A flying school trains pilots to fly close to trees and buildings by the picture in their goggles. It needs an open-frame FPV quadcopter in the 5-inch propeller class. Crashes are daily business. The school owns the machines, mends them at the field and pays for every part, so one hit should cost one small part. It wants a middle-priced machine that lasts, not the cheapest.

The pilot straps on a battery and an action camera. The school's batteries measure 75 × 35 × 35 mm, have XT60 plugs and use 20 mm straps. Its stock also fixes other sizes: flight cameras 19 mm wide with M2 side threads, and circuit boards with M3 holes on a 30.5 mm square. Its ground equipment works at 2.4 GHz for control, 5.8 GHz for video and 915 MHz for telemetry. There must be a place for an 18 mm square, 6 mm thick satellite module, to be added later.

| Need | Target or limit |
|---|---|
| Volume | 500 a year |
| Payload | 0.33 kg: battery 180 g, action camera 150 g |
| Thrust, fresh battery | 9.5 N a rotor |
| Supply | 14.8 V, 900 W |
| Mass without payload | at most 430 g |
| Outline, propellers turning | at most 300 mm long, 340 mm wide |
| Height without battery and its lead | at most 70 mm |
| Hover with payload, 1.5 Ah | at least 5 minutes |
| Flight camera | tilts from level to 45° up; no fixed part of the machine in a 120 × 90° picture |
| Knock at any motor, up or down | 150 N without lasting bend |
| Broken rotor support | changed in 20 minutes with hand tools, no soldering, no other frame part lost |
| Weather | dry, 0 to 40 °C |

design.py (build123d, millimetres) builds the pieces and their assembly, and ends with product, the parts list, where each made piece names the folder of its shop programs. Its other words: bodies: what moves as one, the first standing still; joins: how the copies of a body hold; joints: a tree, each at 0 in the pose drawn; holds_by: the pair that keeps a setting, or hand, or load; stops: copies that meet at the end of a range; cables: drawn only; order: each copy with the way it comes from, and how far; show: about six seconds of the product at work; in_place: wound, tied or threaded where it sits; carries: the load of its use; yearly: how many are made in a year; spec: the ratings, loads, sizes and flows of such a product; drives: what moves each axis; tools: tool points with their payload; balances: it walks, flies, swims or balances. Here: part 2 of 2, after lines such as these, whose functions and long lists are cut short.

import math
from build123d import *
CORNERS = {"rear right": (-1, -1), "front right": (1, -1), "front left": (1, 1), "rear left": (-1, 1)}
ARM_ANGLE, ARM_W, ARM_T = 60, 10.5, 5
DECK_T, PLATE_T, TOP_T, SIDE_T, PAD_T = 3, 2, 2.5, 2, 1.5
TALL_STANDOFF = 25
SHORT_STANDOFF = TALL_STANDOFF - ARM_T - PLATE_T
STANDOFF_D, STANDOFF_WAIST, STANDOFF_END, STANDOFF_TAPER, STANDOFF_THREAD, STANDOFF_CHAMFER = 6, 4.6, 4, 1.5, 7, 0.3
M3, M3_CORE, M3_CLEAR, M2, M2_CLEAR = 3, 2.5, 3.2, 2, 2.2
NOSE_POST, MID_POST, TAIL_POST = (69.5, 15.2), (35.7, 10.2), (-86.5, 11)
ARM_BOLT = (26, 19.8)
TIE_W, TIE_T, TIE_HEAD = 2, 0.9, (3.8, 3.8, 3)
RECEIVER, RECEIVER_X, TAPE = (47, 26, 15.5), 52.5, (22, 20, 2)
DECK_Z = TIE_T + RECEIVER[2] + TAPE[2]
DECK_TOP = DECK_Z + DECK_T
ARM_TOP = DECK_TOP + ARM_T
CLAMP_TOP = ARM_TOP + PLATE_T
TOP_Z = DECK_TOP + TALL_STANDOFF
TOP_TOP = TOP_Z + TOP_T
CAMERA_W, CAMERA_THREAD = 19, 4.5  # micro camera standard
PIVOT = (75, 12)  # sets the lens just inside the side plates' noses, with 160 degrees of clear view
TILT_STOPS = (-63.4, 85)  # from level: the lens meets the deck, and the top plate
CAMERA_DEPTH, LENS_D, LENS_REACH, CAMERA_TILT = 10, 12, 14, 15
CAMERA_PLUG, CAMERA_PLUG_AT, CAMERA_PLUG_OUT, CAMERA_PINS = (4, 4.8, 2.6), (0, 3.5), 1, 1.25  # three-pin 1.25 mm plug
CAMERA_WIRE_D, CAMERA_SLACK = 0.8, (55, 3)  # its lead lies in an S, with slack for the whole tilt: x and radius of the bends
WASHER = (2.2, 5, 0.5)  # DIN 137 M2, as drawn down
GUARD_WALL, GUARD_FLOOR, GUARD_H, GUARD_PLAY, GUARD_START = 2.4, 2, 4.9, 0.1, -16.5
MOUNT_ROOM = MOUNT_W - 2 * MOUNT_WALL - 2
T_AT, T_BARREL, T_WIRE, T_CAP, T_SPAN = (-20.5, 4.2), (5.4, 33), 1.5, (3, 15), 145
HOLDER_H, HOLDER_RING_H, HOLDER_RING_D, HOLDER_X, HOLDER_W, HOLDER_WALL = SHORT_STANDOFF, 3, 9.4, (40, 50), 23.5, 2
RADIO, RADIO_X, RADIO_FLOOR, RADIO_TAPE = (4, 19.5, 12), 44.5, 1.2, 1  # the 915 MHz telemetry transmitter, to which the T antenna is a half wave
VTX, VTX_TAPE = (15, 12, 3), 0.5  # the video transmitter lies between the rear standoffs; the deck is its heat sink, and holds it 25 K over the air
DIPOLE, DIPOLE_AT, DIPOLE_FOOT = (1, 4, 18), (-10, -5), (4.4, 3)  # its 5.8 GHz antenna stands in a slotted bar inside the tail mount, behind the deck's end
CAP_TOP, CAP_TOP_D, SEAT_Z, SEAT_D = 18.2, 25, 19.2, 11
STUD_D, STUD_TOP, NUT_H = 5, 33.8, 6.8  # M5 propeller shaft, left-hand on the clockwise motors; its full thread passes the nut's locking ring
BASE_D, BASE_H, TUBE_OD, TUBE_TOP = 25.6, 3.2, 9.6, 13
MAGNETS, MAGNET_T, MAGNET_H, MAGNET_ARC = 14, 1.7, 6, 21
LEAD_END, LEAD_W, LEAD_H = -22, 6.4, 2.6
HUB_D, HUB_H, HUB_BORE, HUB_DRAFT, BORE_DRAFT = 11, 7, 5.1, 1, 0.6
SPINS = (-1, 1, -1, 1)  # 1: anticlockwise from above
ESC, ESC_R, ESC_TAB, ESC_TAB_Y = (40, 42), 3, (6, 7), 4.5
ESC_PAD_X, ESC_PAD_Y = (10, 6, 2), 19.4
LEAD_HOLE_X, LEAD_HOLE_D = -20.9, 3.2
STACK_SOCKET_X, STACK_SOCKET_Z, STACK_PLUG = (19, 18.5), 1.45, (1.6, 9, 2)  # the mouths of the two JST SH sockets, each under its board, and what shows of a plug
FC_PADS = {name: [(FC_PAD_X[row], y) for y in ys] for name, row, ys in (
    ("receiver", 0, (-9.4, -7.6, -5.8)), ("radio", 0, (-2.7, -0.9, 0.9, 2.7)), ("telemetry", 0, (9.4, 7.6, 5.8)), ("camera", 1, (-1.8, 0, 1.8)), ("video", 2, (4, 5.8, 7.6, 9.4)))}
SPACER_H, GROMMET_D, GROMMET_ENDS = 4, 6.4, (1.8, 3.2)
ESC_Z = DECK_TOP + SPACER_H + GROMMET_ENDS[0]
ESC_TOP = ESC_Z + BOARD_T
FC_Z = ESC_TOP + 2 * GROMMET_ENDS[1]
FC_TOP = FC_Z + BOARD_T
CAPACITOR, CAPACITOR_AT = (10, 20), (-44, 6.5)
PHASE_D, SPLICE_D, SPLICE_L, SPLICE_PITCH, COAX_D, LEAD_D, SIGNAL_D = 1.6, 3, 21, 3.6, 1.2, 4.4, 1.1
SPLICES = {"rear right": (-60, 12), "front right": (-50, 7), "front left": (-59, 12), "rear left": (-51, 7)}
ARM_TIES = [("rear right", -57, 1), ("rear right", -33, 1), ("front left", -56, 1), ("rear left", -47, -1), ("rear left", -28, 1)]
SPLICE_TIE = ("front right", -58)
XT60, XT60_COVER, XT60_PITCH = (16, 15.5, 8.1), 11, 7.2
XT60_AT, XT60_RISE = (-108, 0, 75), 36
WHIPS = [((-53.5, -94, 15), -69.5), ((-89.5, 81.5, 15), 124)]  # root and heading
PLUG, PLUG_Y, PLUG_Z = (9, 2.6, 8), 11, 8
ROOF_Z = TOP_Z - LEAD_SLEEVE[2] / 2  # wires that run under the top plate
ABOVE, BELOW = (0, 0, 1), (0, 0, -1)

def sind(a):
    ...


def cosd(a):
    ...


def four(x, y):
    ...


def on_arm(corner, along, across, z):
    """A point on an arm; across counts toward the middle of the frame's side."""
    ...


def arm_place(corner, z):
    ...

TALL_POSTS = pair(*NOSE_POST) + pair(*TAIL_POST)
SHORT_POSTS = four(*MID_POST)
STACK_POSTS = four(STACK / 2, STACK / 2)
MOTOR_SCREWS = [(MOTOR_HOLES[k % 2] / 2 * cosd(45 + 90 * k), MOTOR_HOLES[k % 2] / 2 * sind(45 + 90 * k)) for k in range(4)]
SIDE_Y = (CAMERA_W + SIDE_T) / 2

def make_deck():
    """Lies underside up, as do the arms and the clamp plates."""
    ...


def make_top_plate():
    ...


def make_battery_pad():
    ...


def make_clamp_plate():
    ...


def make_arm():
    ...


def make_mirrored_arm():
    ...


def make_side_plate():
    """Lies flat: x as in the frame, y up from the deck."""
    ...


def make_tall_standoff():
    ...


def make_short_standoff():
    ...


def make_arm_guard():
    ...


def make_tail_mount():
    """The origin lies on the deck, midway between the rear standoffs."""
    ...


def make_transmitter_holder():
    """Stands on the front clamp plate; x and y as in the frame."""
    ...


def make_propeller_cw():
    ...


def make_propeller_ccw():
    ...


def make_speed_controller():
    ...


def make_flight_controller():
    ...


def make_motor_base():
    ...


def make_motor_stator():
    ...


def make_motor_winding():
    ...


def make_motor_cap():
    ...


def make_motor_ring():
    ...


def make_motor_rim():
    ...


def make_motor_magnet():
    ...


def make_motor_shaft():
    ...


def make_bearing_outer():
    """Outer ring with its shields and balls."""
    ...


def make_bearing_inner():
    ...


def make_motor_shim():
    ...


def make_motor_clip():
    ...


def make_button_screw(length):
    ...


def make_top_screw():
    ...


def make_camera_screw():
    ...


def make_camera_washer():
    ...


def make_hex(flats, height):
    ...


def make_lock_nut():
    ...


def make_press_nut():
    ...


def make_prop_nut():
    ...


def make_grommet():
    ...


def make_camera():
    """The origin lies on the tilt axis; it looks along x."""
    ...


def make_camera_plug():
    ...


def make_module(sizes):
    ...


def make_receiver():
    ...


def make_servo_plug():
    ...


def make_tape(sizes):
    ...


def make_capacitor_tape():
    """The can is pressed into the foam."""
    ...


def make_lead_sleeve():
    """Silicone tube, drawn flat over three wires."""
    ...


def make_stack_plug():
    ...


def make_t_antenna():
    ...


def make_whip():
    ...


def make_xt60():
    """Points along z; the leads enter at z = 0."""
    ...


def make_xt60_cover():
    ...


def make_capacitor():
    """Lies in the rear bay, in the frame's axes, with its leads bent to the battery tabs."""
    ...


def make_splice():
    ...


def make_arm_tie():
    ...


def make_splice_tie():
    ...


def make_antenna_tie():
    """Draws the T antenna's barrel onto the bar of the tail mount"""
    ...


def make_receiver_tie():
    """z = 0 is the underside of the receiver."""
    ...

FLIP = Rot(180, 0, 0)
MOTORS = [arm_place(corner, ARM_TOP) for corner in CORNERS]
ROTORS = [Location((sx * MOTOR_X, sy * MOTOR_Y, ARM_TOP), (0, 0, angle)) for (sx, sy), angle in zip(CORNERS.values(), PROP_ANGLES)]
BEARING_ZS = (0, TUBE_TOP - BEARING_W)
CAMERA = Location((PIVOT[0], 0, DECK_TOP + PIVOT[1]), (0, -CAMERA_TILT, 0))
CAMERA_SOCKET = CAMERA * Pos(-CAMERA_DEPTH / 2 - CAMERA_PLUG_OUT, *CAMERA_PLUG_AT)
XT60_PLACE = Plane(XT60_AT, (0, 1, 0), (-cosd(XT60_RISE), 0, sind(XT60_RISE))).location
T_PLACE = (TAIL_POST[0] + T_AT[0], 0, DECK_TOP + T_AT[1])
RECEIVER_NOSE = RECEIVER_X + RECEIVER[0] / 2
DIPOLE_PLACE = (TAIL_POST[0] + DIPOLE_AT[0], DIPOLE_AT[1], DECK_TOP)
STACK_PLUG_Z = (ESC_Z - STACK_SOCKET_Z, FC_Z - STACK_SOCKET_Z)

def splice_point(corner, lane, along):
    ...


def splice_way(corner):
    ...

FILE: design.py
if __name__ == "__main__":
    arm, mirrored_arm, clamp, side, guard = make_arm(), make_mirrored_arm(), make_clamp_plate(), make_side_plate(), make_arm_guard()
    tall, short, cw, ccw = make_tall_standoff(), make_short_standoff(), make_propeller_cw(), make_propeller_ccw()
    base, stator, winding, cap, yoke, rim = make_motor_base(), make_motor_stator(), make_motor_winding(), make_motor_cap(), make_motor_ring(), make_motor_rim()
    magnet, shaft, outer, inner, shim, clip = make_motor_magnet(), make_motor_shaft(), make_bearing_outer(), make_bearing_inner(), make_motor_shim(), make_motor_clip()
    m3x8, m3x10, m3x12, m3x16, m3x25 = (make_button_screw(length) for length in (8, 10, 12, 16, 25))
    top_screw, camera_screw, press_nut, grommet = make_top_screw(), make_camera_screw(), make_press_nut(), make_grommet()
    spacer, nut, bright_nut, dark_nut = make_hex(5.5, SPACER_H), make_lock_nut(), make_prop_nut(), make_prop_nut()
    splice, arm_tie, whip, left_cap = make_splice(), make_arm_tie(), make_whip(), make_motor_cap()
    camera_washer, servo_plug, stack_plug = make_camera_washer(), make_servo_plug(), make_stack_plug()
    assembly = Compound(children=[
        Pos(0, 0, DECK_TOP) * FLIP * make_deck(),  # Deck-1
        *[m * FLIP * arm for m in MOTORS[1::2]],  # Arm
        *[m * FLIP * mirrored_arm for m in MOTORS[0::2]],  # Mirrored arm
        *[Location((0, 0, CLAMP_TOP), (0, 0, turn)) * FLIP * clamp for turn in (0, 180)],  # Clamp plate
        *[Pos(x, y, CLAMP_TOP) * press_nut for x, y in four(*ARM_BOLT)],  # Press nut
        *[Pos(x, y, DECK_Z) * FLIP * m3x12 for x, y in four(*ARM_BOLT)],  # Outer arm screw
        *[Pos(x, y, DECK_Z) * FLIP * m3x16 for x, y in SHORT_POSTS],  # Inner arm screw
        *[Pos(x, y, CLAMP_TOP) * short for x, y in SHORT_POSTS],  # Short standoff
        *[Pos(x, y, DECK_TOP) * tall for x, y in TALL_POSTS],  # Tall standoff
        *[Pos(x, y, DECK_Z) * FLIP * m3x8 for x, y in TALL_POSTS],  # Deck screw
        Pos(0, 0, TOP_Z) * make_top_plate(),  # Top plate-1
        *[Pos(x, y, TOP_TOP) * top_screw for x, y in TALL_POSTS + SHORT_POSTS],  # Top screw
        Pos(0, 0, TOP_TOP) * make_battery_pad(),  # Battery pad-1
        *[Location((0, way * SIDE_Y + SIDE_T / 2, DECK_TOP), (90, 0, 0)) * side for way in (1, -1)],  # Side plate
        CAMERA * make_camera(),  # Camera-1
        CAMERA_SOCKET * make_camera_plug(),  # Camera plug-1
        *[CAMERA * Location((0, way * (SIDE_Y + SIDE_T / 2), 0), (-90 * way, 0, 0)) * camera_washer for way in (1, -1)],  # Camera washer
        *[CAMERA * Location((0, way * (SIDE_Y + SIDE_T / 2 + WASHER[2]), 0), (-90 * way, 0, 0)) * camera_screw for way in (1, -1)],  # Camera screw
        *[arm_place(c, DECK_TOP) * guard for c in CORNERS],  # Arm guard
        *[m * Pos(x, y, -ARM_T) * FLIP * m3x8 for m in MOTORS for x, y in MOTOR_SCREWS[1::2]],  # Motor screw
        *[m * Pos(x, y, -ARM_T - GUARD_FLOOR) * FLIP * m3x10 for m in MOTORS for x, y in MOTOR_SCREWS[0::2]],  # Guard screw
        *[m * base for m in MOTORS],  # Motor base
        *[m * stator for m in MOTORS],  # Motor stator
        *[m * winding for m in MOTORS],  # Motor winding
        *[m * Pos(0, 0, z) * outer for m in MOTORS for z in BEARING_ZS],  # Motor bearing outer
        *[r * Pos(0, 0, z) * inner for r in ROTORS for z in BEARING_ZS],  # Motor bearing inner
        *[r * shaft for r in ROTORS],  # Motor shaft
        *[r * shim for r in ROTORS],  # Motor shim
        *[r * clip for r in ROTORS],  # Motor clip
        *[r * cap for r in ROTORS[1::2]],  # Motor bell cap
        *[r * left_cap for r in ROTORS[0::2]],  # Left-hand bell cap
        *[r * yoke for r in ROTORS],  # Motor rotor ring
        *[r * rim for r in ROTORS],  # Motor bell rim
        *[r * Rot(0, 0, 360 * k / MAGNETS) * magnet for r in ROTORS for k in range(MAGNETS)],  # Motor magnet
        *[r * Pos(0, 0, SEAT_Z) * cw for r in ROTORS[0::2]],  # Propeller CW
        *[r * Pos(0, 0, SEAT_Z) * ccw for r in ROTORS[1::2]],  # Propeller CCW
        *[r * Pos(0, 0, SEAT_Z + HUB_H) * dark_nut for r in ROTORS[0::2]],  # Dark propeller nut
        *[r * Pos(0, 0, SEAT_Z + HUB_H) * bright_nut for r in ROTORS[1::2]],  # Bright propeller nut
        *[Pos(x, y, DECK_Z) * FLIP * m3x25 for x, y in STACK_POSTS],  # Stack screw
        *[Pos(x, y, DECK_TOP) * spacer for x, y in STACK_POSTS],  # Stack spacer
        *[Pos(x, y, ESC_Z - GROMMET_ENDS[0]) * grommet for x, y in STACK_POSTS],  # Grommet
        *[Pos(x, y, FC_TOP + GROMMET_ENDS[0]) * FLIP * grommet for x, y in STACK_POSTS],  # Grommet
        *[Pos(x, y, FC_TOP + GROMMET_ENDS[0]) * nut for x, y in STACK_POSTS],  # Stack nut
        Pos(0, 0, ESC_Z) * make_speed_controller(),  # Speed controller-1
        Pos(0, 0, FC_Z) * make_flight_controller(),  # Flight controller-1
        Pos(0, 0, 0) * make_capacitor(),  # Capacitor-1
        Pos(CAPACITOR_AT[0] - CAPACITOR[1] / 2, CAPACITOR_AT[1], DECK_TOP) * make_capacitor_tape(),  # Capacitor tape-1
        *[Pos(x, 0, z) * FLIP * stack_plug for x, z in zip(STACK_SOCKET_X, STACK_PLUG_Z)],  # Stack plug
        XT60_PLACE * make_xt60(),  # XT60 plug-1
        XT60_PLACE * make_xt60_cover(),  # XT60 cover-1
        Pos(TAIL_POST[0], 0, DECK_TOP) * make_tail_mount(),  # Tail mount-1
        Location(T_PLACE, (90, 0, 0)) * make_t_antenna(),  # T antenna-1
        Pos(T_PLACE) * Pos(0, MOUNT_ROOM / 4, 0) * make_antenna_tie(),  # Antenna tie-1
        Pos(0, 0, CLAMP_TOP) * make_transmitter_holder(),  # Transmitter holder-1
        Pos(RADIO_X, 0, CLAMP_TOP + RADIO_FLOOR) * make_tape((*RADIO[:2], RADIO_TAPE)),  # Telemetry tape-1
        Pos(RADIO_X, 0, CLAMP_TOP + RADIO_FLOOR + RADIO_TAPE) * make_module(RADIO),  # Telemetry transmitter-1
        Pos(TAIL_POST[0], 0, DECK_TOP) * make_tape((VTX[1], VTX[1], VTX_TAPE)),  # Transmitter tape-1
        Pos(TAIL_POST[0], 0, DECK_TOP + VTX_TAPE) * make_module(VTX),  # Video transmitter-1
        Pos(DIPOLE_PLACE) * make_module(DIPOLE),  # Video antenna-1
        Pos(HOLDER_X[0] + HOLDER_WALL / 2, 0, ROOF_Z) * make_lead_sleeve(),  # Lead sleeve-1
        Pos(RECEIVER_X, 0, TIE_T) * make_receiver(),  # Receiver-1
        Pos(RECEIVER_X, 0, DECK_Z - TAPE[2]) * make_tape(TAPE),  # Receiver tape-1
        Pos(RECEIVER_X, 0, TIE_T) * make_receiver_tie(),  # Receiver tie-1
        *[Pos(RECEIVER_NOSE, way * PLUG_Y, PLUG_Z) * servo_plug for way in (-1, 1)],  # Servo plug
        *[Plane(root, z_dir=(cosd(heading), sind(heading), 0)).location * whip for root, heading in WHIPS],  # Whip antenna
        *[Plane(splice_point(c, lane, 0), z_dir=splice_way(c)).location * splice for c in CORNERS for lane in (1, 0, -1)],  # Splice sleeve
        *[arm_place(c, ARM_TOP) * Location((along, 0, 0), (0, 0, 90 - 90 * side)) * arm_tie for c, along, side in ARM_TIES],  # Arm tie
        arm_place(SPLICE_TIE[0], ARM_TOP) * Pos(SPLICE_TIE[1], 0, 0) * make_splice_tie(),  # Splice tie-1
    ])


def copies(name, count, first=1):
    return [f"{name}-{k}" for k in range(first, first + count)]


def made(folder, material, finish, **more):
    return {"folder": folder, "material": material, "finish": finish, **more}


def bought(name, material, finish, grams, **more):
    return {"bought": name, "material": material, "finish": finish, "grams": grams, **more}


def thread(male, d, pitch, start, end, **more):
    return {"male": male, "d": d, "pitch": pitch, "from": list(start), "to": list(end), **more}


def alloy(folder):
    return made(folder, "aluminium 7075-T6", "#202124 anodised")


def laminate(folder):
    return made(folder, "phenolic laminate", "#202124 plastic")


def bell_cap(left):
    return bought(MOTOR, "aluminium 7075", RED_ANODISED, 4.3, threads=[thread(True, STUD_D, 0.8, (0, 0, SEAT_Z + 4), (0, 0, STUD_TOP), left=left)])


def prop_nut(kind, finish, left):
    return bought(f"flanged nylon-insert lock nut M5, {kind}", "steel", finish, 1.8, threads=[thread(False, STUD_D, 0.8, (0, 0, 0), (0, 0, NUT_H), left=left)])


def button(length):
    return {"bought": f"ISO7380 M3x{length}", "finish": "steel"}


def post(folder, length):
    return made(folder, "aluminium 6061-T6", "aluminium", threads=[thread(False, M3, 0.5, (0, 0, 0), (0, 0, STANDOFF_THREAD)), thread(False, M3, 0.5, (0, 0, length), (0, 0, length - STANDOFF_THREAD))])


def stator_of(k):
    return [f"Motor base-{k}", f"Motor stator-{k}", f"Motor winding-{k}", *copies("Motor bearing outer", 2, 2 * k - 1)]


def bell_of(k):
    return [CAPS[k - 1], *(f"Motor {name}-{k}" for name in ("rotor ring", "bell rim", "shaft", "shim", "clip")), *copies("Motor bearing inner", 2, 2 * k - 1), *copies("Motor magnet", MAGNETS, MAGNETS * (k - 1) + 1)]


def put(names, way, travel):
    return {"put": names, "from": list(way), "travel": travel}


def along_arm(corner, along, across=0):
    return list(Vector(on_arm(corner, along, across, 0)) - Vector(on_arm(corner, 0, 0, 0)))


def cable(d, colour, *points):
    """Each point is a place and a heading, on the frame unless a body is named first."""
    rows = [p if isinstance(p[0], str) else ("frame", *p) for p in points]
    return {"d": d, "finish": f"{WIRE_COLOURS[colour]} plastic", "through": [[body, [round(v, 2) for v in at], [round(v, 3) for v in Vector(*way).normalized()]] for body, at, way in rows]}


def phase_wires(corner):
    """Three motor leads to their splices, and three black tails from there to the pads at the board's side."""
    (sx, sy), inward, wires = CORNERS[corner], along_arm(corner, -1), []
    start, lie = SPLICES[corner][0], ARM_TOP + PHASE_D / 2 + 0.1
    for lane, colour, pad in zip((1, 0, -1), PHASE_COLOURS[corner], ESC_PAD_X):
        gap = lane * (PHASE_D + 0.1)
        ties = [(on_arm(corner, along, gap, lie), inward) for c, along, _ in reversed(ARM_TIES) if c == corner and along > start + 8]
        bow = [] if ties else [(on_arm(corner, (LEAD_END + start) / 2, lane * 3.4, lie + 1.2), inward)]
        wires.append(cable(PHASE_D, colour, (on_arm(corner, LEAD_END, lane * 1.9, ARM_TOP + LEAD_H / 2), inward), *ties, *bow, (splice_point(corner, lane, 0), inward)))
        wires.append(cable(PHASE_D, "black", (splice_point(corner, lane, SPLICE_L), tuple(splice_way(corner) + Vector(-0.4 * sx, 0, 0.3))),
                           ((sx * 16.3, sy * (9.1 + gap), ESC_TOP + 2.5), (-sx, 0, 0)), ((sx * pad, sy * (ESC_PAD_Y - 2.5), ESC_TOP + 2), (0, sy, -0.25)),
                           ((sx * pad, sy * ESC_PAD_Y, ESC_TOP + PHASE_D / 2), (0, sy, -0.7))))
    return wires


def battery_lead(side, colour, window, over):
    end = XT60_PLACE * Pos(side * XT60_PITCH / 2, 0, 0)
    return cable(LEAD_D, colour, ((LEAD_HOLE_X, side * ESC_TAB_Y, ESC_TOP + LEAD_D / 2), (-1, 0, 0.25)), ((-35.7, side * 3.2, 36.3), (-1, 0, 0.45)), (window, (-1, 0, 0.5)), (over, (-1, 0, 0.45)),
                 (tuple(end.position), (-cosd(XT60_RISE), 0, sind(XT60_RISE))))


def fc_pad(place, rise=0.3):
    return (*place, FC_TOP + SIGNAL_D / 2), (math.copysign(1, place[0]), 0, rise)


def servo_lead(port, side, *loop):
    """Three wires from the board along the roof, over the camera, down beside its lens, and below its view round to their plug on the receiver."""
    wires = []
    for k, colour in enumerate(("white", "red", "black")):
        lane = (1 - k) * (SIGNAL_D + 0.05)
        way = [((MID_POST[0] - 1.5, 5.4, ROOF_Z), (1, 0, 0)), ((HOLDER_X[0], 5.4, ROOF_Z), (1, 0, 0)), ((PIVOT[0], 7.75, ROOF_Z), (1, 0, 0)), ((86.5, 7.75, 36.5), (0.4, 0, -1)), *loop]
        wires.append(cable(SIGNAL_D, colour, fc_pad(FC_PADS[port][k]), *[((x, side * (y + lane), z), (u, side * v, w)) for (x, y, z), (u, v, w) in way],
                           ((RECEIVER_NOSE + PLUG[0], side * PLUG_Y, PLUG_Z - 1.5 * lane), (-1, 0, -0.1))))
    return wires


def signal_wires():
    wires = [wire for port, side in (("receiver", -1), ("telemetry", 1)) for wire in servo_lead(port, side, ((97, 10, 17.5), (0, 0.1, -1)))]
    x, r = CAMERA_SLACK
    for k, colour in enumerate(("yellow", "red", "black")):
        y, back = (k - 1) * CAMERA_PINS, CAMERA_SOCKET * Pos(0, (k - 1) * CAMERA_PINS, 0)
        bends = [((x + r * sind(90 * n), y, ROOF_Z - r * n), (cosd(90 * n), 0, -(n % 2))) for n in range(5)]
        wires.append(cable(CAMERA_WIRE_D, colour, fc_pad(FC_PADS["camera"][k], 0.6), ((MID_POST[0], y, ROOF_Z), (1, 0, 0)), *bends, ("camera", tuple(back.position), (cosd(CAMERA_TILT), 0, sind(CAMERA_TILT)))))
    for place, colour in zip(FC_PADS["radio"], ("green", "yellow", "red", "black")):
        wires.append(cable(SIGNAL_D, colour, fc_pad(place, 0.1), ((RADIO_X - RADIO[0] / 2, place[1], FC_TOP - 2), (1, 0, 0))))
    for k, place in enumerate(FC_PADS["video"]):  # two over two between the left standoff and the battery lead, then over the capacitor
        across, up = (k // 2) * CAMERA_WIRE_D, (k % 2) * CAMERA_WIRE_D
        wires.append(cable(CAMERA_WIRE_D, "black", fc_pad(place), ((-MID_POST[0], 6 + across, 39.2 + up), (-1, 0, 0)), ((-64, 6.5 + across, 35 + up), (-1, -0.1, -0.35)),
                           ((TAIL_POST[0] + VTX[0] / 2 - 1, 1.5 + k * SIGNAL_D, DECK_TOP + VTX_TAPE + VTX[2]), (-1, -0.2, -1))))
    (low, high), (start, end) = STACK_PLUG_Z, (x + STACK_PLUG[0] for x in STACK_SOCKET_X)
    for k, colour in enumerate(("red", "black", "white", "blue", "orange", "brown", "yellow", "green")):
        y = k - 3.5
        wires.append(cable(0.55, colour, ((start, y, low), (1, 0, 0)), ((start + 1.5, y, low), (1, 0, 0)), ((start + 1.5 + (high - low) / 2, y, (low + high) / 2), ABOVE),
                           ((start + 1.5, y, high), (-1, 0, 0)), ((end, y, high), (-1, 0, 0))))
    return wires


def antenna_leads():
    """The T antenna's lead leaves room for a battery strap under the top plate. The left whip's lead runs free to the outer tie."""
    under, tail = DECK_TOP - COAX_D / 2 - 0.1, RECEIVER_X - RECEIVER[0] / 2
    ties = [(on_arm(corner, along, 0, under), along_arm(corner, 1)) for corner, along, _ in ARM_TIES]
    right, left = [(root, (cosd(heading), sind(heading), 0)) for root, heading in WHIPS]
    return [cable(COAX_D, "black", ((RADIO_X - RADIO[0] / 2, 5.5, 38.5), (-1, 0, 0)), ((33, 6.8, 38.8), (-1, 0.4, 0.05)), ((23, 11.3, 41), (-1, 0.1, 0.25)), ((14, 10.8, 42.6), (-1, -0.05, 0)),
                  ((-15, 11, 42.8), (-1, 0.1, 0)), ((-MID_POST[0], 14.3, 42), (-1, 0, -0.15)), ((-70, 7.5, 36.5), (-1, -0.4, -0.35)), ((TAIL_POST[0], 1, 29), (-1, -0.2, -0.4)),
                  ((T_PLACE[0] + T_BARREL[0] / 2, 0, T_PLACE[2]), (-1, 0, 0))),
            cable(COAX_D, "black", ((TAIL_POST[0], -3, DECK_TOP + VTX_TAPE + VTX[2]), (-0.3, 0, 1)), ((DIPOLE_PLACE[0] + DIPOLE[0] / 2, DIPOLE_AT[1], DECK_TOP + DIPOLE[2] / 2), (-1, -0.1, 0))),
            cable(COAX_D, "black", ((tail, -9, 10), (-1, 0, 0)), ((-17, -18.5, 15), (-1, -0.4, 0.05)), *ties[:2], ((-56, -78, 15), (0.05, -1, -0.05)), right),
            cable(COAX_D, "black", ((tail, 9, 10), (-1, 0, 0)), ((-5, 17, 13), (-1, 0.75, 0.15)), ((-46.5, 52.5, 19.3), (-1, 0.8, 0.08)), (ties[-1][0], (-1, 1, 0)), ((-77, 70.5, 15), (-1, 0.55, -0.1)), left)]


WIRE_COLOURS = {"black": "#18181a", "red": "#d8321e", "yellow": "#eee060", "white": "#f0f0f0", "green": "#2e9e4f", "blue": "#3c64d0", "orange": "#e87818", "brown": "#7a4520"}
PHASE_COLOURS = {"rear right": ("red", "black", "yellow"), "front right": ("yellow", "black", "red"), "front left": ("red", "black", "yellow"), "rear left": ("yellow", "black", "red")}
MOTOR = "brushless outrunner motor 2205, 2300 KV, 31 A, shaft M5, sold in pairs with left-hand and right-hand thread"
CABLE_TIE = "miniature cable tie 2 x 100, nylon, 50 N"
TEAL, RED, RED_ANODISED = "#7fd6cc plastic", "#f0402e plastic", "#b5301c anodised"
ARMS = dict(zip(CORNERS, ("Mirrored arm-1", "Arm-1", "Mirrored arm-2", "Arm-2")))
CAPS = ["Left-hand bell cap-1", "Motor bell cap-1", "Left-hand bell cap-2", "Motor bell cap-2"]
PROPS = ["Propeller CW-1", "Propeller CCW-1", "Propeller CW-2", "Propeller CCW-2"]
NUTS = ["Dark propeller nut-1", "Bright propeller nut-1", "Dark propeller nut-2", "Bright propeller nut-2"]
TILT = [stop - CAMERA_TILT for stop in TILT_STOPS]

product = {
    "name": "5-inch FPV quadcopter",
    "yearly": 500,
    "balances": True,
    "pieces": {
        "Deck": alloy("deck"), "Arm": alloy("arm"), "Mirrored arm": alloy("mirrored_arm"), "Clamp plate": alloy("clamp_plate"), "Top plate": laminate("top_plate"), "Side plate": laminate("side_plate"),
        "Battery pad": made("battery_pad", "rubber", "#2a2a2c rubber"),
        "Tall standoff": post("tall_standoff", TALL_STANDOFF), "Short standoff": post("short_standoff", SHORT_STANDOFF),
        "Arm guard": made("arm_guard", "TPU", TEAL), "Tail mount": made("tail_mount", "PETG", TEAL), "Transmitter holder": made("transmitter_holder", "PETG", TEAL),
        "Propeller CW": made("propeller_cw", "PA6-GF30", RED), "Propeller CCW": made("propeller_ccw", "PA6-GF30", RED),
        "Speed controller": made("speed_controller", "FR4", "black"), "Flight controller": made("flight_controller", "FR4", "black"),
        "Press nut": bought("knurled press nut M3, hardened, hole 4.2", "steel", "steel", 0.3, threads=[thread(False, M3, 0.5, (0, 0, -1.5), (0, 0, 1.5))]),
        "Deck screw": button(8), "Motor screw": button(8), "Guard screw": button(10), "Outer arm screw": button(12), "Inner arm screw": button(16), "Stack screw": button(25),
        "Top screw": bought("countersunk socket screw DIN 7991 M3x8", "steel", "steel", 0.5, threads=[thread(True, M3, 0.5, (0, 0, -1.55), (0, 0, -8))]),
        "Camera screw": {"bought": "ISO4762 M2x6", "finish": "blackened steel"},
        "Camera washer": {"bought": "DIN137 M2", "finish": "blackened steel"},
        "Stack nut": {"bought": "ISO10511 M3", "finish": "blackened steel"},
        "Stack spacer": bought("nylon hexagon spacer M3 x 4, threaded", "PA6", "black plastic", 0.1, threads=[thread(False, M3, 0.5, (0, 0, 0), (0, 0, SPACER_H))]),
        "Grommet": bought("silicone damping grommet M3, for a 4 mm hole", "silicone", "#d8c838 rubber", 0.15),
        "Motor base": bought(MOTOR, "aluminium 7075", "black anodised", 4.2, threads=[thread(False, M3, 0.5, (x, y, 0), (x, y, BASE_H)) for x, y in MOTOR_SCREWS]),
        "Motor stator": bought(MOTOR, "silicon steel", "dark grey paint", 6),
        "Motor winding": bought(MOTOR, "copper", "copper", 4),
        "Motor bearing outer": bought(MOTOR, "bearing steel", "steel", 0.45),
        "Motor bearing inner": bought(MOTOR, "bearing steel", "steel", 0.2),
        "Motor shaft": bought(MOTOR, "hardened steel", "steel", 1.1),
        "Motor shim": bought(MOTOR, "brass", "brass", 0.03),
        "Motor clip": bought(MOTOR, "spring steel", "blackened steel", 0.08),
        "Motor bell cap": bell_cap(left=False), "Left-hand bell cap": bell_cap(left=True),  # on either hand the propeller's drag tightens its nut
        "Motor rotor ring": bought(MOTOR, "steel", "black paint", 4.6),
        "Motor bell rim": bought(MOTOR, "aluminium 7075", RED_ANODISED, 0.35),
        "Motor magnet": bought(MOTOR, "neodymium N52", "nickel", 0.33),
        "Dark propeller nut": prop_nut("left-hand thread, black", "blackened steel", left=True),
        "Bright propeller nut": prop_nut("right-hand thread, zinc plated", "zinc steel", left=False),
        "Camera": bought("micro FPV camera 19 mm with brass M2 inserts, 5 V 0.6 W", "ABS", "black plastic", 7,
                         threads=[thread(False, M2, 0.4, (0, way * CAMERA_W / 2, 0), (0, way * (CAMERA_W / 2 - CAMERA_THREAD), 0)) for way in (1, -1)]),
        "Camera plug": bought("three-pin plug, 1.25 mm, keyed", "PA6", "white plastic", 0.05),
        "Video transmitter": bought("nano 5.8 GHz video transmitter module, 5 V 2 W", "FR4", "black plastic", 1.2),
        "Video antenna": bought("5.8 GHz printed dipole on a U.FL coaxial lead", "FR4", "black plastic", 0.3),
        "Telemetry transmitter": bought("nano 915 MHz telemetry radio module, 5 V 0.4 W", "FR4", "dark grey plastic", 1.5),
        "T antenna": bought("915 MHz T dipole antenna on a U.FL coaxial lead", "PVC", "black plastic", 3),
        "Receiver": bought("six-channel 2.4 GHz receiver with serial output and telemetry input, 5 V 0.3 W", "ABS", "#2b2b33 plastic", 15),
        "Whip antenna": bought("2.4 GHz sleeve dipole on a coaxial lead", "PVC", "black plastic", 1),
        "Servo plug": bought("three-pin servo plug, 2.54 mm, keyed", "PA6", "black plastic", 0.3),
        "Receiver tape": bought("double-sided foam tape, 2 mm", "foam", "black rubber", 0.2),
        "Capacitor tape": bought("double-sided foam tape, 2 mm", "foam", "black rubber", 0.05),
        "Telemetry tape": bought("double-sided foam tape, 1 mm", "foam", "black rubber", 0.02),
        "Transmitter tape": bought("double-sided thermal pad, 0.5 mm, 1.5 W/mK", "acrylic", "dark grey rubber", 0.15),
        "Lead sleeve": bought("silicone sleeve, bore 2, wall 0.8", "silicone", "black rubber", 0.05),
        "Stack plug": bought("eight-pin plug JST SH, keyed", "PA6", "white plastic", 0.05),
        "Antenna tie": bought(CABLE_TIE, "pa66", "black plastic", 0.1, flexible=True),
        "Receiver tie": bought("miniature cable tie 2 x 150, nylon, 50 N", "pa66", "black plastic", 0.4, flexible=True),
        "Arm tie": bought(CABLE_TIE, "pa66", "white plastic", 0.2, flexible=True),
        "Splice tie": bought(CABLE_TIE, "pa66", "white plastic", 0.2, flexible=True),
        "Splice sleeve": bought("solder splice connector in heat-shrink sleeve, 20 AWG", "polyolefin", "#f2e23c plastic", 0.25),
        "XT60 plug": bought("XT60H battery plug, male, 60 A", "PA6", "#f5d21e plastic", 3.6),
        "XT60 cover": bought("XT60H battery plug, male, 60 A", "PA6", "#55575a plastic", 0.8),
        "Capacitor": bought("electrolytic capacitor 1000 uF 35 V, low ESR, sleeved leads", "aluminium", "#3a3620 plastic", 2.6),
    },
    "bodies": {"frame": ["Deck-1"], "camera": ["Camera-1", "Camera plug-1", *copies("Camera screw", 2), *copies("Camera washer", 2)], **{f"{corner} rotor": [*bell_of(k + 1), PROPS[k], NUTS[k]] for k, corner in enumerate(CORNERS)}},
    # The pad and the tapes are self-adhesive; plugs are held by their contacts; every screw into metal but the stack's has medium thread lock
    # The XT60, the splices and the whips hang on their own wires, soldered and shrunk
    "joins": [
        *[[f"Press nut-{k}", f"Clamp plate-{plate}", "press"] for k, plate in ((1, 2), (2, 1), (3, 1), (4, 2))],
        ["Battery pad-1", "Top plate-1", "glue"],
        *[[tape, other, "glue"] for tape, *others in (("Receiver tape-1", "Deck-1", "Receiver-1"), ("Capacitor tape-1", "Deck-1", "Capacitor-1"),
                                                       ("Telemetry tape-1", "Transmitter holder-1", "Telemetry transmitter-1"), ("Transmitter tape-1", "Deck-1", "Video transmitter-1")) for other in others],
        ["Video antenna-1", "Tail mount-1", "glue"],
        *[["Tail mount-1", f"Tall standoff-{k}", "press"] for k in (3, 4)], *[["Transmitter holder-1", f"Short standoff-{k}", "press"] for k in (2, 3)],
        ["Servo plug-1", "Receiver-1", "press"], ["Servo plug-2", "Receiver-1", "press"], ["Camera plug-1", "Camera-1", "press"],
        ["Capacitor-1", "Speed controller-1", "solder"],
        ["Receiver tie-1", "Deck-1", "tie"], ["Receiver tie-1", "Receiver-1", "tie"], ["Antenna tie-1", "T antenna-1", "tie"], ["Antenna tie-1", "Tail mount-1", "tie"],
        *[[f"Arm tie-{k + 1}", ARMS[corner], "tie"] for k, (corner, *_) in enumerate(ARM_TIES)], ["Splice tie-1", ARMS[SPLICE_TIE[0]], "tie"],
    ],
    "joints": [
        *[{"name": f"{corner} rotor", "type": "hinge", "on": "frame", "moves": f"{corner} rotor", "at": on_arm(corner, 0, 0, ARM_TOP + TUBE_TOP / 2), "axis": [0, 0, 1]} for corner in CORNERS],
        # Slacken both screws, set the camera, draw them tight: the clamp holds it, and the washers lock the screws.
        {"name": "camera tilt", "type": "hinge", "on": "frame", "moves": "camera", "at": list(CAMERA.position), "axis": [0, -1, 0], "range": TILT, "holds_by": ["Camera screw-1", "Side plate-1"]},
    ],
    "stops": [{"joint": "camera tilt", "at": TILT[0], "between": ["Camera-1", "Deck-1"]}, {"joint": "camera tilt", "at": TILT[1], "between": ["Camera-1", "Top plate-1"]}],
    # Direct drive: 0.00415 N m/A at 15 A steady and 31 A peak. Full thrust of 9.5 N standing takes 28.2 A at 23,500 rpm; fast flight reaches 26,000 rpm; hovering with the payload takes 0.02 N m.
    "drives": [{"joint": f"{corner} rotor", "by": [f"Motor stator-{k + 1}", f"Motor rotor ring-{k + 1}"], "rated": 0.06, "peak": 0.128, "speed": 156000, "brake": False} for k, corner in enumerate(CORNERS)],
    # The payload is the pilot's pack and action camera, under the pilot's strap; at full thrust it presses with 5.3 times its weight.
    "tools": [{"on": "Battery pad-1", "at": [0, 0, TOP_TOP + PAD_T], "payload_kg": 0.33}],
    "carries": [{"on": ["Battery pad-1"], "newtons": 17.2}],

    # Battery rail: 4-cell pack on the XT60, 14.8 V (16.8 full), 60 A steady and at most 124 A in bursts, by 12 AWG leads to the speed controller's tabs and the capacitor.
    # Each motor: one six-MOSFET bridge of the speed controller, 31 A peak, by three 20 AWG phase wires; it senses the rotor by back EMF against that motor's own star point, and brakes electrically.
    # 10 V 0.1 A from a regulator on the speed controller: the four gate drivers, so that no gate sees the pack or its surges.
    # The eight-wire cable brings battery, ground and current signal up to the flight controller, and four throttle signals down.
    # 5 V 2 A from the flight controller's step-down converter, with the pack only: camera (three wires), video transmitter and telemetry transmitter (four wires each).
    # 4.5 V 0.3 A through one diode from 5 V and one from USB: receiver (two servo leads: commands and telemetry) and the flight controller's regulator.
    # Antennas, each by its coaxial lead: the 5.8 GHz dipole on the video transmitter, the T on the telemetry transmitter, the two whips on the receiver.
    # 3.3 V from a regulator on each board: processors, gyroscope, barometer and log memory.
    # Stop: the radio's arming switch, or loss of its signal, stops all four bridges; pulling the XT60 isolates.
    # There is no fuse: a suppressor diode holds surges to 28 V, under the 30 V of the MOSFETs and the 35 V of the capacitors, and the shunt and the battery divider let the flight controller hold the steady current to 60 A and warn of a low pack.
    "cables": [*[wire for corner in CORNERS for wire in phase_wires(corner)],
               battery_lead(-1, "red", (-56, -2.3, 47.6), (-88, -3.6, 62.3)), battery_lead(1, "black", (-53, 2.5, 46.6), (-88, 3.6, 63.5)), *signal_wires(), *antenna_leads()],
    "order": [
        # The frame is built on a nest that is open under every screw: pins in the deck's 20 mm pattern, and a rest with a pin under each arm's clip hole, carry and aim them.
        put(["Deck-1"], ABOVE, 20),
        *[step for plate, corners in ((1, (2, 3)), (2, (1, 4))) for step in (
            *[put([list(ARMS.values())[k - 1]], ABOVE, 15) for k in corners],
            {"group": f"clamp {plate}", "steps": [put([f"Clamp plate-{plate}"], ABOVE, 10), put([f"Press nut-{k}" for k in corners], ABOVE, 10)]}, put([f"@clamp {plate}"], ABOVE, 15),
            put([f"Outer arm screw-{k}" for k in corners], BELOW, 30))],
        # One hand holds each standoff or spacer on its hole while the other drives its screw.
        *[step for held, driven in (("Short standoff", "Inner arm screw"), ("Tall standoff", "Deck screw"), ("Stack spacer", "Stack screw")) for k in (1, 2, 3, 4)
          for step in (put([f"{held}-{k}"], ABOVE, 30), put([f"{driven}-{k}"], BELOW, 30))],
        *[{"put": [f"Arm guard-{k + 1}"], "path": [along_arm(corner, 3), [0, 0, -12]]} for k, corner in enumerate(CORNERS)],
        *[put(stator_of(k) + bell_of(k), ABOVE, 20) for k in (1, 2, 3, 4)],
        put(copies("Motor screw", 8) + copies("Guard screw", 8), BELOW, 15),
        *[step for k, board in enumerate(("Speed controller", "Flight controller")) for step in (
            {"group": board, "steps": [put([f"{board}-1"], ABOVE, 10), put(copies("Grommet", 4, 4 * k + 1), ABOVE, 10), put([f"Stack plug-{k + 1}"], (1, 0, 0), 5)]}, put([f"@{board}"], ABOVE, 30))],
        put(["Capacitor tape-1"], ABOVE, 30), put(["Capacitor-1"], ABOVE, 30),
        put(copies("Stack nut", 4), ABOVE, 10),
        put(copies("Splice sleeve", 12), ABOVE, 20),
        put(["Transmitter tape-1"], ABOVE, 30), put(["Video transmitter-1"], ABOVE, 30),
        {"group": "tail", "steps": [put(["Tail mount-1"], ABOVE, 10), put(["Video antenna-1"], BELOW, 20)]}, put(["@tail"], ABOVE, 30), put(["Transmitter holder-1"], ABOVE, 30),
        put(["T antenna-1"], (0, 1, 0), 90),
        put(["Telemetry tape-1"], ABOVE, 20), put(["Telemetry transmitter-1"], ABOVE, 20), put(["Lead sleeve-1"], ABOVE, 10),
        put(["Receiver tape-1"], BELOW, 10), put(["Receiver-1"], BELOW, 10), put(copies("Servo plug", 2), (1, 0, 0), 15),
        put(copies("Whip antenna", 2), BELOW, 10),
        {"put": ["Receiver tie-1", "Splice tie-1", "Antenna tie-1", *copies("Arm tie", len(ARM_TIES))], "in_place": "tied"},
        {"group": "cage", "steps": [put(["Camera-1"], ABOVE, 10), put(["Camera plug-1"], (-cosd(CAMERA_TILT), 0, -sind(CAMERA_TILT)), 10),
                                    *[put([f"{name}-{k}"], (0, way, 0), 10) for name in ("Side plate", "Camera washer", "Camera screw") for k, way in ((1, 1), (2, -1))]]},
        put(["@cage"], ABOVE, 35),
        put(["Top plate-1"], ABOVE, 20), put(copies("Top screw", 8), ABOVE, 15), put(["Battery pad-1"], ABOVE, 10),
        put(["XT60 plug-1", "XT60 cover-1"], ABOVE, 20),
        put(PROPS, ABOVE, 20), put(NUTS, ABOVE, 12),
    ],
    "show": [{"move": {"camera tilt": -CAMERA_TILT}, "seconds": 0.6}, {"move": {"camera tilt": 45 - CAMERA_TILT}, "seconds": 0.9},
             {"move": {f"{corner} rotor": spin * 360 for corner, spin in zip(CORNERS, SPINS)}, "seconds": 1.5, "steady": True},
             {"move": {f"{corner} rotor": spin * 2880 for corner, spin in zip(CORNERS, SPINS)}, "seconds": 3, "steady": True}],
    # The mass is an estimate, without the battery, the wires and the boards' components, which add about 28 g; 9.5 N is a rotor's thrust on a full pack.
    "spec": {"grams": 400, "volts": 14.8, "watts": 900, "loads": [{"on": f"Motor base-{k}", "newtons": 9.5, "way": [0, 0, 1]} for k in (1, 2, 3, 4)]},
}
